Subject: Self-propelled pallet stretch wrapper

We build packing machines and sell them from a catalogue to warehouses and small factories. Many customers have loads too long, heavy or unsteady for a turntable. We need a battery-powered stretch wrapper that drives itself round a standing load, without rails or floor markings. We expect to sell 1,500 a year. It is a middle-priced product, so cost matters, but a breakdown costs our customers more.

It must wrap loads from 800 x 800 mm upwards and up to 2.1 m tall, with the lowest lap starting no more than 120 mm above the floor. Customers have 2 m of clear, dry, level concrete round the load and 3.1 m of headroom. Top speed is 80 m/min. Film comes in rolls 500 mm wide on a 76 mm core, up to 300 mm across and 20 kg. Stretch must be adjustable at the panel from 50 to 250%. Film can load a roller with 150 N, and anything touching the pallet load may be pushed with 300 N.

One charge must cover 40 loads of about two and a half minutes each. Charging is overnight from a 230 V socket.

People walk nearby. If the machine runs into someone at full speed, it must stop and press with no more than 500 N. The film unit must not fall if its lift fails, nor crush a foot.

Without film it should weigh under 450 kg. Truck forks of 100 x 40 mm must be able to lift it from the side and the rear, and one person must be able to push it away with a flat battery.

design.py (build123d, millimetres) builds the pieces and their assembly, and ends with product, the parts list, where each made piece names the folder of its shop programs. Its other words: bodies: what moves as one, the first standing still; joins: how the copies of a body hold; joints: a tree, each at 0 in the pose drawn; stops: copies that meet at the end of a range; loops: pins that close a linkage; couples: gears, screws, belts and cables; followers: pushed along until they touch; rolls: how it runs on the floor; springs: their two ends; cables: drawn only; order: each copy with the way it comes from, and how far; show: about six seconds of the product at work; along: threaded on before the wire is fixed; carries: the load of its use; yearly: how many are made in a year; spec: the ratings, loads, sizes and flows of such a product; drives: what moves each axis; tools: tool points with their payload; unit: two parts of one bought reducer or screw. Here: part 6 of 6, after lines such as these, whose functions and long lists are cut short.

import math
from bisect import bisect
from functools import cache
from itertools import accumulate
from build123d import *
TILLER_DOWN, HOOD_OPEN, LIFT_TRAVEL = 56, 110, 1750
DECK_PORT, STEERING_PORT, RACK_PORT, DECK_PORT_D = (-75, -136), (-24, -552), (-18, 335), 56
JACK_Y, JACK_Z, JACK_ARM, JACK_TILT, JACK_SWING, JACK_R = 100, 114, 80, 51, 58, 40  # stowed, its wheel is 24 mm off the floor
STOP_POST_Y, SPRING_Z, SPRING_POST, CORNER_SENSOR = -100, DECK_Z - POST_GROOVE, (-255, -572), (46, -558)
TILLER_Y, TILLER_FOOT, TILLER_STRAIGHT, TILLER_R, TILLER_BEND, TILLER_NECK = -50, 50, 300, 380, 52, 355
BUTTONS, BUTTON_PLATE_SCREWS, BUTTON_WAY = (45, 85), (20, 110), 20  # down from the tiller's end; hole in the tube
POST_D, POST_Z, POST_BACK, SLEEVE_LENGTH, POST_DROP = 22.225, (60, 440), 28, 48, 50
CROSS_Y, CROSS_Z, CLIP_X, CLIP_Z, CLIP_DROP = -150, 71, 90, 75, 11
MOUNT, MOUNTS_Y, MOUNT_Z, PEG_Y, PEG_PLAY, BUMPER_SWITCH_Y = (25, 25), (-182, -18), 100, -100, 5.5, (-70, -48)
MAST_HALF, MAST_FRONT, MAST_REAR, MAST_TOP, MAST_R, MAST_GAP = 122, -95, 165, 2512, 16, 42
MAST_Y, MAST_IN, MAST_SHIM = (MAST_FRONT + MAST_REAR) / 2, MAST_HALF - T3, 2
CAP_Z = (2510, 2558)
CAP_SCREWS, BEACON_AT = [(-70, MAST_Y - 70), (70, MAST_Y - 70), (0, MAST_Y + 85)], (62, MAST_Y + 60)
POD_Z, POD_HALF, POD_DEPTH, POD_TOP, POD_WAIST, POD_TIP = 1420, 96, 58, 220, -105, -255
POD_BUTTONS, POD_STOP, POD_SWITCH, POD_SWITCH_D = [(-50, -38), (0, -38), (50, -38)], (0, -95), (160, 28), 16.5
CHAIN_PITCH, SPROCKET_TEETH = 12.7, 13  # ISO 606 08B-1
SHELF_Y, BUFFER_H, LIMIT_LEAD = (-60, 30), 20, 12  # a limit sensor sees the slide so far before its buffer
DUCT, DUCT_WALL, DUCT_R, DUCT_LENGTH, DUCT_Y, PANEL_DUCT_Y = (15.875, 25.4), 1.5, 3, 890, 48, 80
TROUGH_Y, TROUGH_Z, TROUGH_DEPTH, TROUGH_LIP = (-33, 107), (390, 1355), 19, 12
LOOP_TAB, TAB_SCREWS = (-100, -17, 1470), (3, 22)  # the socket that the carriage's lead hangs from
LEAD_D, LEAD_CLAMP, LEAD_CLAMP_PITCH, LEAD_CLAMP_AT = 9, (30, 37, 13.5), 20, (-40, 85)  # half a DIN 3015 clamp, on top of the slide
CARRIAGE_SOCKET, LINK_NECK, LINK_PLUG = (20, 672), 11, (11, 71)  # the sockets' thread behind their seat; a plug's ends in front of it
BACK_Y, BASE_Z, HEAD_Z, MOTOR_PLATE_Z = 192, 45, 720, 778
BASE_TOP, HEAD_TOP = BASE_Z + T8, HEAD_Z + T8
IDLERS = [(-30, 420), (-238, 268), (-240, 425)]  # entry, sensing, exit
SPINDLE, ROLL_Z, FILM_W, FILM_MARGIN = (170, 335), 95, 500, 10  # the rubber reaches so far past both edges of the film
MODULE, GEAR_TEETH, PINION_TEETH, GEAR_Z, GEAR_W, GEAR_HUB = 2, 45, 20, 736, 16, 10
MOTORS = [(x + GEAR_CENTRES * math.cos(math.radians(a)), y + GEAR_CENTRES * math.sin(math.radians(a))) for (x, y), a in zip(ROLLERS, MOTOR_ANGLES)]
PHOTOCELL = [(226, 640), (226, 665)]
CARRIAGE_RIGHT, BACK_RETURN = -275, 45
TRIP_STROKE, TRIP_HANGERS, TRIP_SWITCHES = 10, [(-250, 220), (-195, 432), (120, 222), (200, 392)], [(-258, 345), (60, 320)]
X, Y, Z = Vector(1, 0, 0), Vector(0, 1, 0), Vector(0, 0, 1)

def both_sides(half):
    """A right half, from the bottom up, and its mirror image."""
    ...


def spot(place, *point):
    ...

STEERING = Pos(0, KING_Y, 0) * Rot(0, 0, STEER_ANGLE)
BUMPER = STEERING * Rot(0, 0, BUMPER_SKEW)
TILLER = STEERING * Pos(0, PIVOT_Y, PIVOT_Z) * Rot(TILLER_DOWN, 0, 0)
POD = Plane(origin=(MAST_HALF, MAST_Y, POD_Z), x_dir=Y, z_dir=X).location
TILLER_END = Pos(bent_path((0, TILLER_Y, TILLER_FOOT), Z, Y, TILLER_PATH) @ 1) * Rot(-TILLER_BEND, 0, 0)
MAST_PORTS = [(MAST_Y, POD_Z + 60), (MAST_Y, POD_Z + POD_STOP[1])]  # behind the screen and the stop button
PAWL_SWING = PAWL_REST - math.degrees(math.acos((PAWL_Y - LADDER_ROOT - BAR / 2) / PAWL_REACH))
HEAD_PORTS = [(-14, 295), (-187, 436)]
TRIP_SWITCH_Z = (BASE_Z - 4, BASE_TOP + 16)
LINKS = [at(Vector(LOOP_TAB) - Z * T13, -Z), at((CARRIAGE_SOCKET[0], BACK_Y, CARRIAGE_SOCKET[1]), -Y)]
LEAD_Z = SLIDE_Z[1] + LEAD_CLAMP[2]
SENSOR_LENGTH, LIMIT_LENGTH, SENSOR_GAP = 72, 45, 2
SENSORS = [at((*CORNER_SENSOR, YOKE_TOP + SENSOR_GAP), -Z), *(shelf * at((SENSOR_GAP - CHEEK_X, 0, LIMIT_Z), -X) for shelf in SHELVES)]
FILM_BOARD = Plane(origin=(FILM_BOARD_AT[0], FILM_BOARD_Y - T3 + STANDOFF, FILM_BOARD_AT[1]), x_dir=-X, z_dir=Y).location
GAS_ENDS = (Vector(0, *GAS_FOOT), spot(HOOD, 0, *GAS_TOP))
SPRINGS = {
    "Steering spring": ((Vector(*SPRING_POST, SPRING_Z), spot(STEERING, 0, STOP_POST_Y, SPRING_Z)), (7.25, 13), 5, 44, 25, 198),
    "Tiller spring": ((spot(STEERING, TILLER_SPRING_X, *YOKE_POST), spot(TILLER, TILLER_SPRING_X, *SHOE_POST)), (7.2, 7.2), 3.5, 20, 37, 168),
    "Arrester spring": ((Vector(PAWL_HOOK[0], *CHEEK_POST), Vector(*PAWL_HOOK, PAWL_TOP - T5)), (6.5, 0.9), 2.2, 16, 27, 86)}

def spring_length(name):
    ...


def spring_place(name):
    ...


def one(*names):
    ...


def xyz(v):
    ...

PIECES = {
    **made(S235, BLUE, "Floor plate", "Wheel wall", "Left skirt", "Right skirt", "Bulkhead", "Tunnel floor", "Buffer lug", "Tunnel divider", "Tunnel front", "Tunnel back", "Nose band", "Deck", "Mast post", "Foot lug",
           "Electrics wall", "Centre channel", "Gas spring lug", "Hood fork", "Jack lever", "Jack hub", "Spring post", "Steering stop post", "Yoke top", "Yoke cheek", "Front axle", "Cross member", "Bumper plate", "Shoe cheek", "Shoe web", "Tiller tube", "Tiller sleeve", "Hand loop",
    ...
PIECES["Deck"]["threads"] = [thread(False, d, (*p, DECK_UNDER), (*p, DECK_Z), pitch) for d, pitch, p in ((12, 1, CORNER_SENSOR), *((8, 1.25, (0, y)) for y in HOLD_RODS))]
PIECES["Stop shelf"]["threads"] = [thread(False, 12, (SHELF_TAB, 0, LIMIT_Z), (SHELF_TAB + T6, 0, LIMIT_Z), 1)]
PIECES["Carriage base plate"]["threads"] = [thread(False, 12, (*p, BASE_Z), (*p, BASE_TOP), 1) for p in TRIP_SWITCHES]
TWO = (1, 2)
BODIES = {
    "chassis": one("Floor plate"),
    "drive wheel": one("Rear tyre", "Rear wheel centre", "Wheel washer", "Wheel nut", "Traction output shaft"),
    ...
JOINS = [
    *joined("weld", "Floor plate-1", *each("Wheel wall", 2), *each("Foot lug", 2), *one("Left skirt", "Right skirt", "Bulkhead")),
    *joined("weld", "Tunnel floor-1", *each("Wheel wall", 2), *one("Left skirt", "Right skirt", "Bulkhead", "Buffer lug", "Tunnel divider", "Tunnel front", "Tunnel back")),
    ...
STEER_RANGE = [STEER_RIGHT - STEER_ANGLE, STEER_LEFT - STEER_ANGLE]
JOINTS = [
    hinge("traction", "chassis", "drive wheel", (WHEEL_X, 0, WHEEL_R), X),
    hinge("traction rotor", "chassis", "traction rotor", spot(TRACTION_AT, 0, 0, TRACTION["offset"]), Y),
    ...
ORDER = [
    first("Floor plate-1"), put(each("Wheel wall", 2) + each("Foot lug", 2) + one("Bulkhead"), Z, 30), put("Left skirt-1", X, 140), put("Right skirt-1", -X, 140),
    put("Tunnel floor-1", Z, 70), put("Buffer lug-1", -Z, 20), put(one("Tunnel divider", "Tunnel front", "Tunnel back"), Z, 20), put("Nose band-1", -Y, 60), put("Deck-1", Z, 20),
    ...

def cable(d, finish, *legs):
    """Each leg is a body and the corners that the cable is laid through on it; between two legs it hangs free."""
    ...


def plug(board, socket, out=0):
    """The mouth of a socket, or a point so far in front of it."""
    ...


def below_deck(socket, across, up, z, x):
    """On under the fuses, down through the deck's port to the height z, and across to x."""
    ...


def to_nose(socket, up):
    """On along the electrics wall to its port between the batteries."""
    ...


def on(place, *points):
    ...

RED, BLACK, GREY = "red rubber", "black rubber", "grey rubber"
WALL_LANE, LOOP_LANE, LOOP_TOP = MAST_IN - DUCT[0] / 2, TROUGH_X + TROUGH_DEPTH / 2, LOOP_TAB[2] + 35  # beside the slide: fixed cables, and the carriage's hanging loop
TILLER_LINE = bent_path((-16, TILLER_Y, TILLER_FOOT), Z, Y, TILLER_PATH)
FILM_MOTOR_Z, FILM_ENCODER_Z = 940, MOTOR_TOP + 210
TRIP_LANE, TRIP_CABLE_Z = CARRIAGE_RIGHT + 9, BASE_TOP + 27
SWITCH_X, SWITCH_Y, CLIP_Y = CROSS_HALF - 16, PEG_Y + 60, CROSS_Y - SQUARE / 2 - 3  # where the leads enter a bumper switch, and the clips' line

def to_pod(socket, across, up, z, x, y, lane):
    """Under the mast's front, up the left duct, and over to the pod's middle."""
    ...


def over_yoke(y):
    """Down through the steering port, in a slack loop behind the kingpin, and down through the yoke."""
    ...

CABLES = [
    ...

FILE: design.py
    cable(4, GREY, ("chassis", *below_deck("lower limit", 0, 0, 198, -20), (-20, -50, 198), (-11, sum(SHELF_Y) / 2, 198), spot(SENSORS[1], 0, 0, -59), spot(SENSORS[1], 0, 0, -LIMIT_LENGTH))),
    cable(4, GREY, ("chassis", *below_deck("upper limit", 5, -5, 192, -30), (-30, -45, 192), (-WALL_LANE, -20, 192), (-WALL_LANE, DUCT_Y + 3, 192), (-WALL_LANE, DUCT_Y + 3, 2495),
                    (-11, sum(SHELF_Y) / 2, 2495), spot(SENSORS[2], 0, 0, -59), spot(SENSORS[2], 0, 0, -LIMIT_LENGTH))),
    cable(4, GREY, ("chassis", *below_deck("beacon", -5, 0, 186, -34), (-34, -52, 186), (-WALL_LANE, -27, 186), (-WALL_LANE, DUCT_Y + 8, 186), (-WALL_LANE, DUCT_Y + 8, 2485),
                    (*BEACON_AT, 2485), (*BEACON_AT, CAP_Z[1] - 14))),
    cable(5, GREY, ("chassis", *to_pod("panel", -5, -5, 236, 20, -45, 5), (WALL_LANE, MAST_Y + 5, MAST_PORTS[0][1] + 4),
                    (MAST_HALF + POD_DEPTH - 36, MAST_Y + 5, MAST_PORTS[0][1] + 4))),
    cable(4, GREY, ("chassis", *to_pod("stop", 0, -5, 243, 26, -52, 0), (WALL_LANE, *MAST_PORTS[1]),
                    (MAST_HALF + POD_DEPTH - 40.5, *MAST_PORTS[1]))),
    *(cable(2, colour, ("chassis", *on(POD, (u + d, v, POD_DEPTH - 42), (u + d, v, 5), (u + d, 15, 5), (u + d, 15, POD_DEPTH - 36)))) for u, v in POD_BUTTONS for d, colour in ((-4, RED), (4, BLACK))),
    cable(4, GREY, ("chassis", *to_pod("key", -6, -3, 249, 32, -59, -4.5), (WALL_LANE, MAST_Y - 4.5, MAST_PORTS[0][1] + 1),
                    *on(POD, (-4.5, 64, 17), (-50, POD_SWITCH[0], 7), (-76, POD_SWITCH[0], 7), (-76, POD_SWITCH[0], POD_SWITCH[1] - 7)))),

    cable(4, GREY, ("chassis", *to_nose("corner", 7), (RACK_PORT[0], CORNER_SENSOR[1], RACK_PORT[1] + 7), (*CORNER_SENSOR, RACK_PORT[1] + 7), spot(SENSORS[0], 0, 0, -SENSOR_LENGTH))),
    cable(4, GREY, ("chassis", *to_nose("tiller", 0), *over_yoke(-4)[0]),
          ("steering", *over_yoke(-4)[1], *on(STEERING, (-16, -186, 150), (-16, -195, 90), (-16, -210, 65))),
          ("tiller", *on(TILLER, (-16, TILLER_Y, TILLER_FOOT - 10), *(TILLER_LINE @ (k / 20) for k in range(6, 15))), *on(TILLER * TILLER_END, (-22, -4, -BUTTONS[1]), (-7.8, -4, -BUTTONS[1])))),
    cable(3, GREY, ("tiller", *on(TILLER * TILLER_END, (0, -2, 7.8 - BUTTONS[1]), (0, -2, -7.8 - BUTTONS[0])))),
    cable(4, GREY, ("chassis", *to_nose("bumper", -7), *over_yoke(4)[0]),
          ("steering", *over_yoke(4)[1], *on(BUMPER, (-50, CROSS_Y - 26, 130), (-42, CROSS_Y - 26, CROSS_Z + 7), (45 - SWITCH_X, CROSS_Y - 26, CROSS_Z + 7),
                                                   (29 - SWITCH_X, CROSS_Y - 26, MOUNT_Z + 9), (29 - SWITCH_X, SWITCH_Y, MOUNT_Z + 9), (-SWITCH_X, SWITCH_Y, MOUNT_Z + 9)))),
    cable(4, GREY, ("steering", *on(BUMPER, *both_sides([(SWITCH_X, SWITCH_Y, MOUNT_Z - 9), (SWITCH_X - 29, SWITCH_Y, MOUNT_Z - 9), (SWITCH_X - 29, CLIP_Y, MOUNT_Z - 9),
                                                         (SWITCH_X - 54, CLIP_Y, MOUNT_Z - 9), (SWITCH_X - 81, CLIP_Y, CLIP_Z - CLIP_DROP)])))),

    cable(LEAD_D, BLACK, ("chassis", *below_deck("link", -4, -6, 228, -12), (-12, -38, 228), (-WALL_LANE, -16, 215), (-WALL_LANE, DUCT_Y - 5.5, 215), (-WALL_LANE, DUCT_Y - 5.5, LOOP_TOP),
                          (*LOOP_TAB[:2], LOOP_TOP), spot(LINKS[0], 0, 0, -LINK_NECK))),
    cable(LEAD_D, BLACK, ("chassis", spot(LINKS[0], 0, 0, LINK_PLUG[1]), *((LOOP_LANE, LOOP_TAB[1], TROUGH_Z[1] - d) for d in (0, 40))),
          ("carriage", (LOOP_LANE, LEAD_CLAMP_AT[1] + 1, 480), *((x, LEAD_CLAMP_AT[1], LEAD_Z) for x in (LOOP_LANE, LEAD_CLAMP_AT[0] + 19)),
           (CARRIAGE_SOCKET[0], LEAD_CLAMP_AT[1], CARRIAGE_SOCKET[1]), spot(LINKS[1], 0, 0, LINK_PLUG[1]))),
    cable(LEAD_D, BLACK, ("carriage", *on(LINKS[1], (0, 0, -LINK_NECK), (0, 0, -48)), (*HEAD_PORTS[0], CARRIAGE_SOCKET[1]), (*HEAD_PORTS[0], 850),
                          (-16, 380, plug(FILM_BOARD, "link").Z), plug(FILM_BOARD, "link", 29) + X * 58, plug(FILM_BOARD, "link", 29), plug(FILM_BOARD, "link"))),
    *(cable(6, BLACK, ("carriage", plug(FILM_BOARD, socket), plug(FILM_BOARD, socket, 21), plug(FILM_BOARD, socket, 21) + Z * 42, (x, 405, FILM_MOTOR_Z), (x, y + 40, FILM_MOTOR_Z)))
      for socket, (x, y) in zip(("motor a", "motor b"), MOTORS)),
    *(cable(4, GREY, ("carriage", plug(FILM_BOARD, socket), plug(FILM_BOARD, socket, 18), plug(FILM_BOARD, socket, 18) + Z * 182, (x, 395, FILM_ENCODER_Z), (x, y + 26, FILM_ENCODER_Z)))
      for socket, (x, y) in zip(("encoder a", "encoder b"), MOTORS)),
    cable(4, GREY, ("carriage", plug(FILM_BOARD, "load cell"), plug(FILM_BOARD, "load cell", 16), plug(FILM_BOARD, "load cell", 16) - Z * 68, (-258, 410, HEAD_TOP + 14), (-258, 310, HEAD_TOP + 14), (IDLERS[1][0] - 11, IDLERS[1][1] + 14, HEAD_TOP + 14))),
    cable(4, GREY, ("carriage", plug(FILM_BOARD, "photocell"), plug(FILM_BOARD, "photocell", 22), (*HEAD_PORTS[1], 695), (CARRIAGE_RIGHT - 7, 330, 695), (CARRIAGE_RIGHT - 7, PHOTOCELL[1][0] - 5, 695),
                    (CARRIAGE_RIGHT - 7, PHOTOCELL[1][0] - 5, PHOTOCELL[1][1] + 7))),
    cable(3, GREY, ("carriage", plug(FILM_BOARD, "trip plate"), plug(FILM_BOARD, "trip plate", 22), (HEAD_PORTS[1][0] + 6, HEAD_PORTS[1][1], 760), (HEAD_PORTS[1][0] + 6, HEAD_PORTS[1][1], 703),
                    (TRIP_LANE, 330, 703), (TRIP_LANE, BACK_Y + 10, 703), (TRIP_LANE, BACK_Y + 10, TRIP_CABLE_Z), (TRIP_LANE, 310, TRIP_CABLE_Z),
                    (TRIP_SWITCHES[0][0], TRIP_SWITCHES[0][1] - 2, TRIP_CABLE_Z), (TRIP_SWITCHES[0][0], TRIP_SWITCHES[0][1] - 2, TRIP_SWITCH_Z[1]))),
    cable(3, GREY, ("carriage", *((TRIP_SWITCHES[0][0], TRIP_SWITCHES[0][1] + 2, z) for z in (TRIP_SWITCH_Z[1], TRIP_CABLE_Z)), (-230, 392, TRIP_CABLE_Z), (20, 392, TRIP_CABLE_Z),
                    *((*TRIP_SWITCHES[1], z) for z in (TRIP_CABLE_Z, TRIP_SWITCH_Z[1]))))]

product = {
    "name": "Self-propelled pallet stretch wrapper robot",
    "yearly": 1500,
    "pieces": PIECES,
    "bodies": BODIES,
    "joins": JOINS,
    "joints": JOINTS,
    "stops": [
        {"joint": "steering", "at": STEER_RANGE[0], "between": one("Feeler arm", "Steering buffer")}, {"joint": "steering", "at": STEER_RANGE[1], "between": one("Steering stop post", "Deck")},
        *({"joint": "tiller", "at": end, "between": one("Shoe cheek", "Tiller stop pin")} for end in (-TILLER_DOWN, 0)),
        *({"joint": "hood", "at": end, "between": ["Hood frame-1", "Hood rod-2"]} for end in (-HOOD_OPEN, 0)),
        *({"joint": "lift", "at": end, "between": ["Slide cheek-2", f"Lift buffer-{k}"]} for k, end in zip(TWO, (0, LIFT_TRAVEL))),
        {"joint": "feeler height", "at": -POST_DROP, "between": one("Post screw", "Feeler arm")},
        {"joint": "jack lever", "at": 0, "between": one("Jack lever", "Deck")}, {"joint": "jack lever", "at": JACK_SWING, "between": one("Jack lever", "Floor plate")},
        {"joint": "fall arrester", "at": 0, "between": one("Fall arrester", "Slide tie")}, {"joint": "fall arrester", "at": PAWL_SWING, "between": one("Arrester bar", "Arrester ladder")},
        {"joint": "trip plate", "at": 0, "between": ["Wide washer-13", "Carriage base plate-1"]}, {"joint": "trip plate", "at": TRIP_STROKE, "between": one("Trip plate", "Rod screw")}],
    "followers": [{"joint": f"trip plunger {k}", "between": [f"Trip switch plunger-{k}", "Trip plate-1"], "toward": -1} for k in TWO],
    "loops": [{"between": ["gas spring cylinder", "hood"], "at": xyz(GAS_ENDS[1]), "axis": xyz(X)}],
    "couples": [
        {"follows": "traction rotor", "drive": "traction", "ratio": 30, "between": one("Traction motor rotor", "Traction output shaft"), "unit": True},
        {"follows": "drive sprocket", "drive": "lift", "ratio": 360 / (SPROCKET_TEETH * CHAIN_PITCH), "between": one("Drive sprocket", "Chain anchor"), "belt": "Lift chain-1"},
        {"follows": "idler sprocket", "drive": "drive sprocket", "between": one("Idler sprocket", "Drive sprocket"), "belt": "Lift chain-1"},
        {"follows": "lift rotor", "drive": "drive sprocket", "ratio": 80, "between": one("Lift motor rotor", "Lift output shaft"), "unit": True},
        *({"follows": f"{speed} motor", "drive": f"{speed} roller", "ratio": -GEAR_TEETH / PINION_TEETH, "between": [f"Motor pinion-{k}", f"Roller gear-{k}"]} for k, speed in zip(TWO, ("slow", "fast")))],
    "springs": [{"copy": f"{name}-1", "from": [a, xyz(spring_place(name).position)], "to": [b, xyz(spot(spring_place(name), 0, 0, spring_length(name)))]}
                for name, (a, b) in zip(SPRINGS, (("chassis", "steering"), ("steering", "tiller"), ("carriage", "fall arrester")))],
    "rolls": {"along": [0, -1, 0], "wheels": [["traction", "Rear tyre-1"], ["idle wheel", "Rear tyre-2"], ["front wheel 1", "Front tyre-1"], ["front wheel 2", "Front tyre-2"]], "driven_by": "traction"},
    # Traction: 1.5 N m x 30 x 0.78. Lift: the gearbox's 33 N m on the sprocket. Rollers: 0.8 N m x 6 (slow) or 4 (fast) x 45 / 20 x 0.93.
    # The fast one pays out 84 m of film a minute, more than the machine's 80, and pulls 167 N; the film's own tension helps it.
    "drives": [
        {"joint": "traction", "by": one("Traction motor stator", "Traction motor rotor"), "rated": 35, "peak": 100, "speed": 510, "brake": True},
        {"joint": "lift", "by": one("Lift motor stator", "Lift motor rotor"), "rated": 1250, "peak": 2000, "speed": 85, "brake": True},
        {"joint": "slow roller", "by": one("Slow film gearmotor", "Slow film motor shaft"), "rated": 10, "peak": 25, "speed": 1330},
        {"joint": "fast roller", "by": one("Fast film gearmotor", "Fast film motor shaft"), "rated": 6.7, "peak": 16.7, "speed": 2000}],
    "tools": [{"on": "Spindle foot-1", "at": [*SPINDLE, ROLL_Z + 250], "payload_kg": 20}],
    "cables": CABLES,
    "order": ORDER,
    "show": [
        {"move": {"hood": -HOOD_OPEN}, "seconds": 1}, {"move": {"tiller": -TILLER_DOWN}, "seconds": 0.6},
        {"move": {"traction": 300, "steering": -20, "lift": LIFT_TRAVEL, "slow roller": -720, "fast roller": 2520, "film spindle": 240, "feeler wheel": -240}, "seconds": 2.5},
        {"move": {"traction": 600, "steering": 0, "lift": 0, "slow roller": -1440, "fast roller": 5040, "film spindle": 480, "feeler wheel": -480}, "seconds": 2.5}],
    "carries": [{"on": ["Spindle foot-1"], "newtons": 200}],
    "spec": {
        "grams": 365000,
        "volts": 24,
        "loads": [{"on": "Idler tube-3", "newtons": 150, "way": [-1, 0, 0]}, {"on": "Feeler tyre-1", "newtons": 300, "way": [1, 0, 0]}]}}
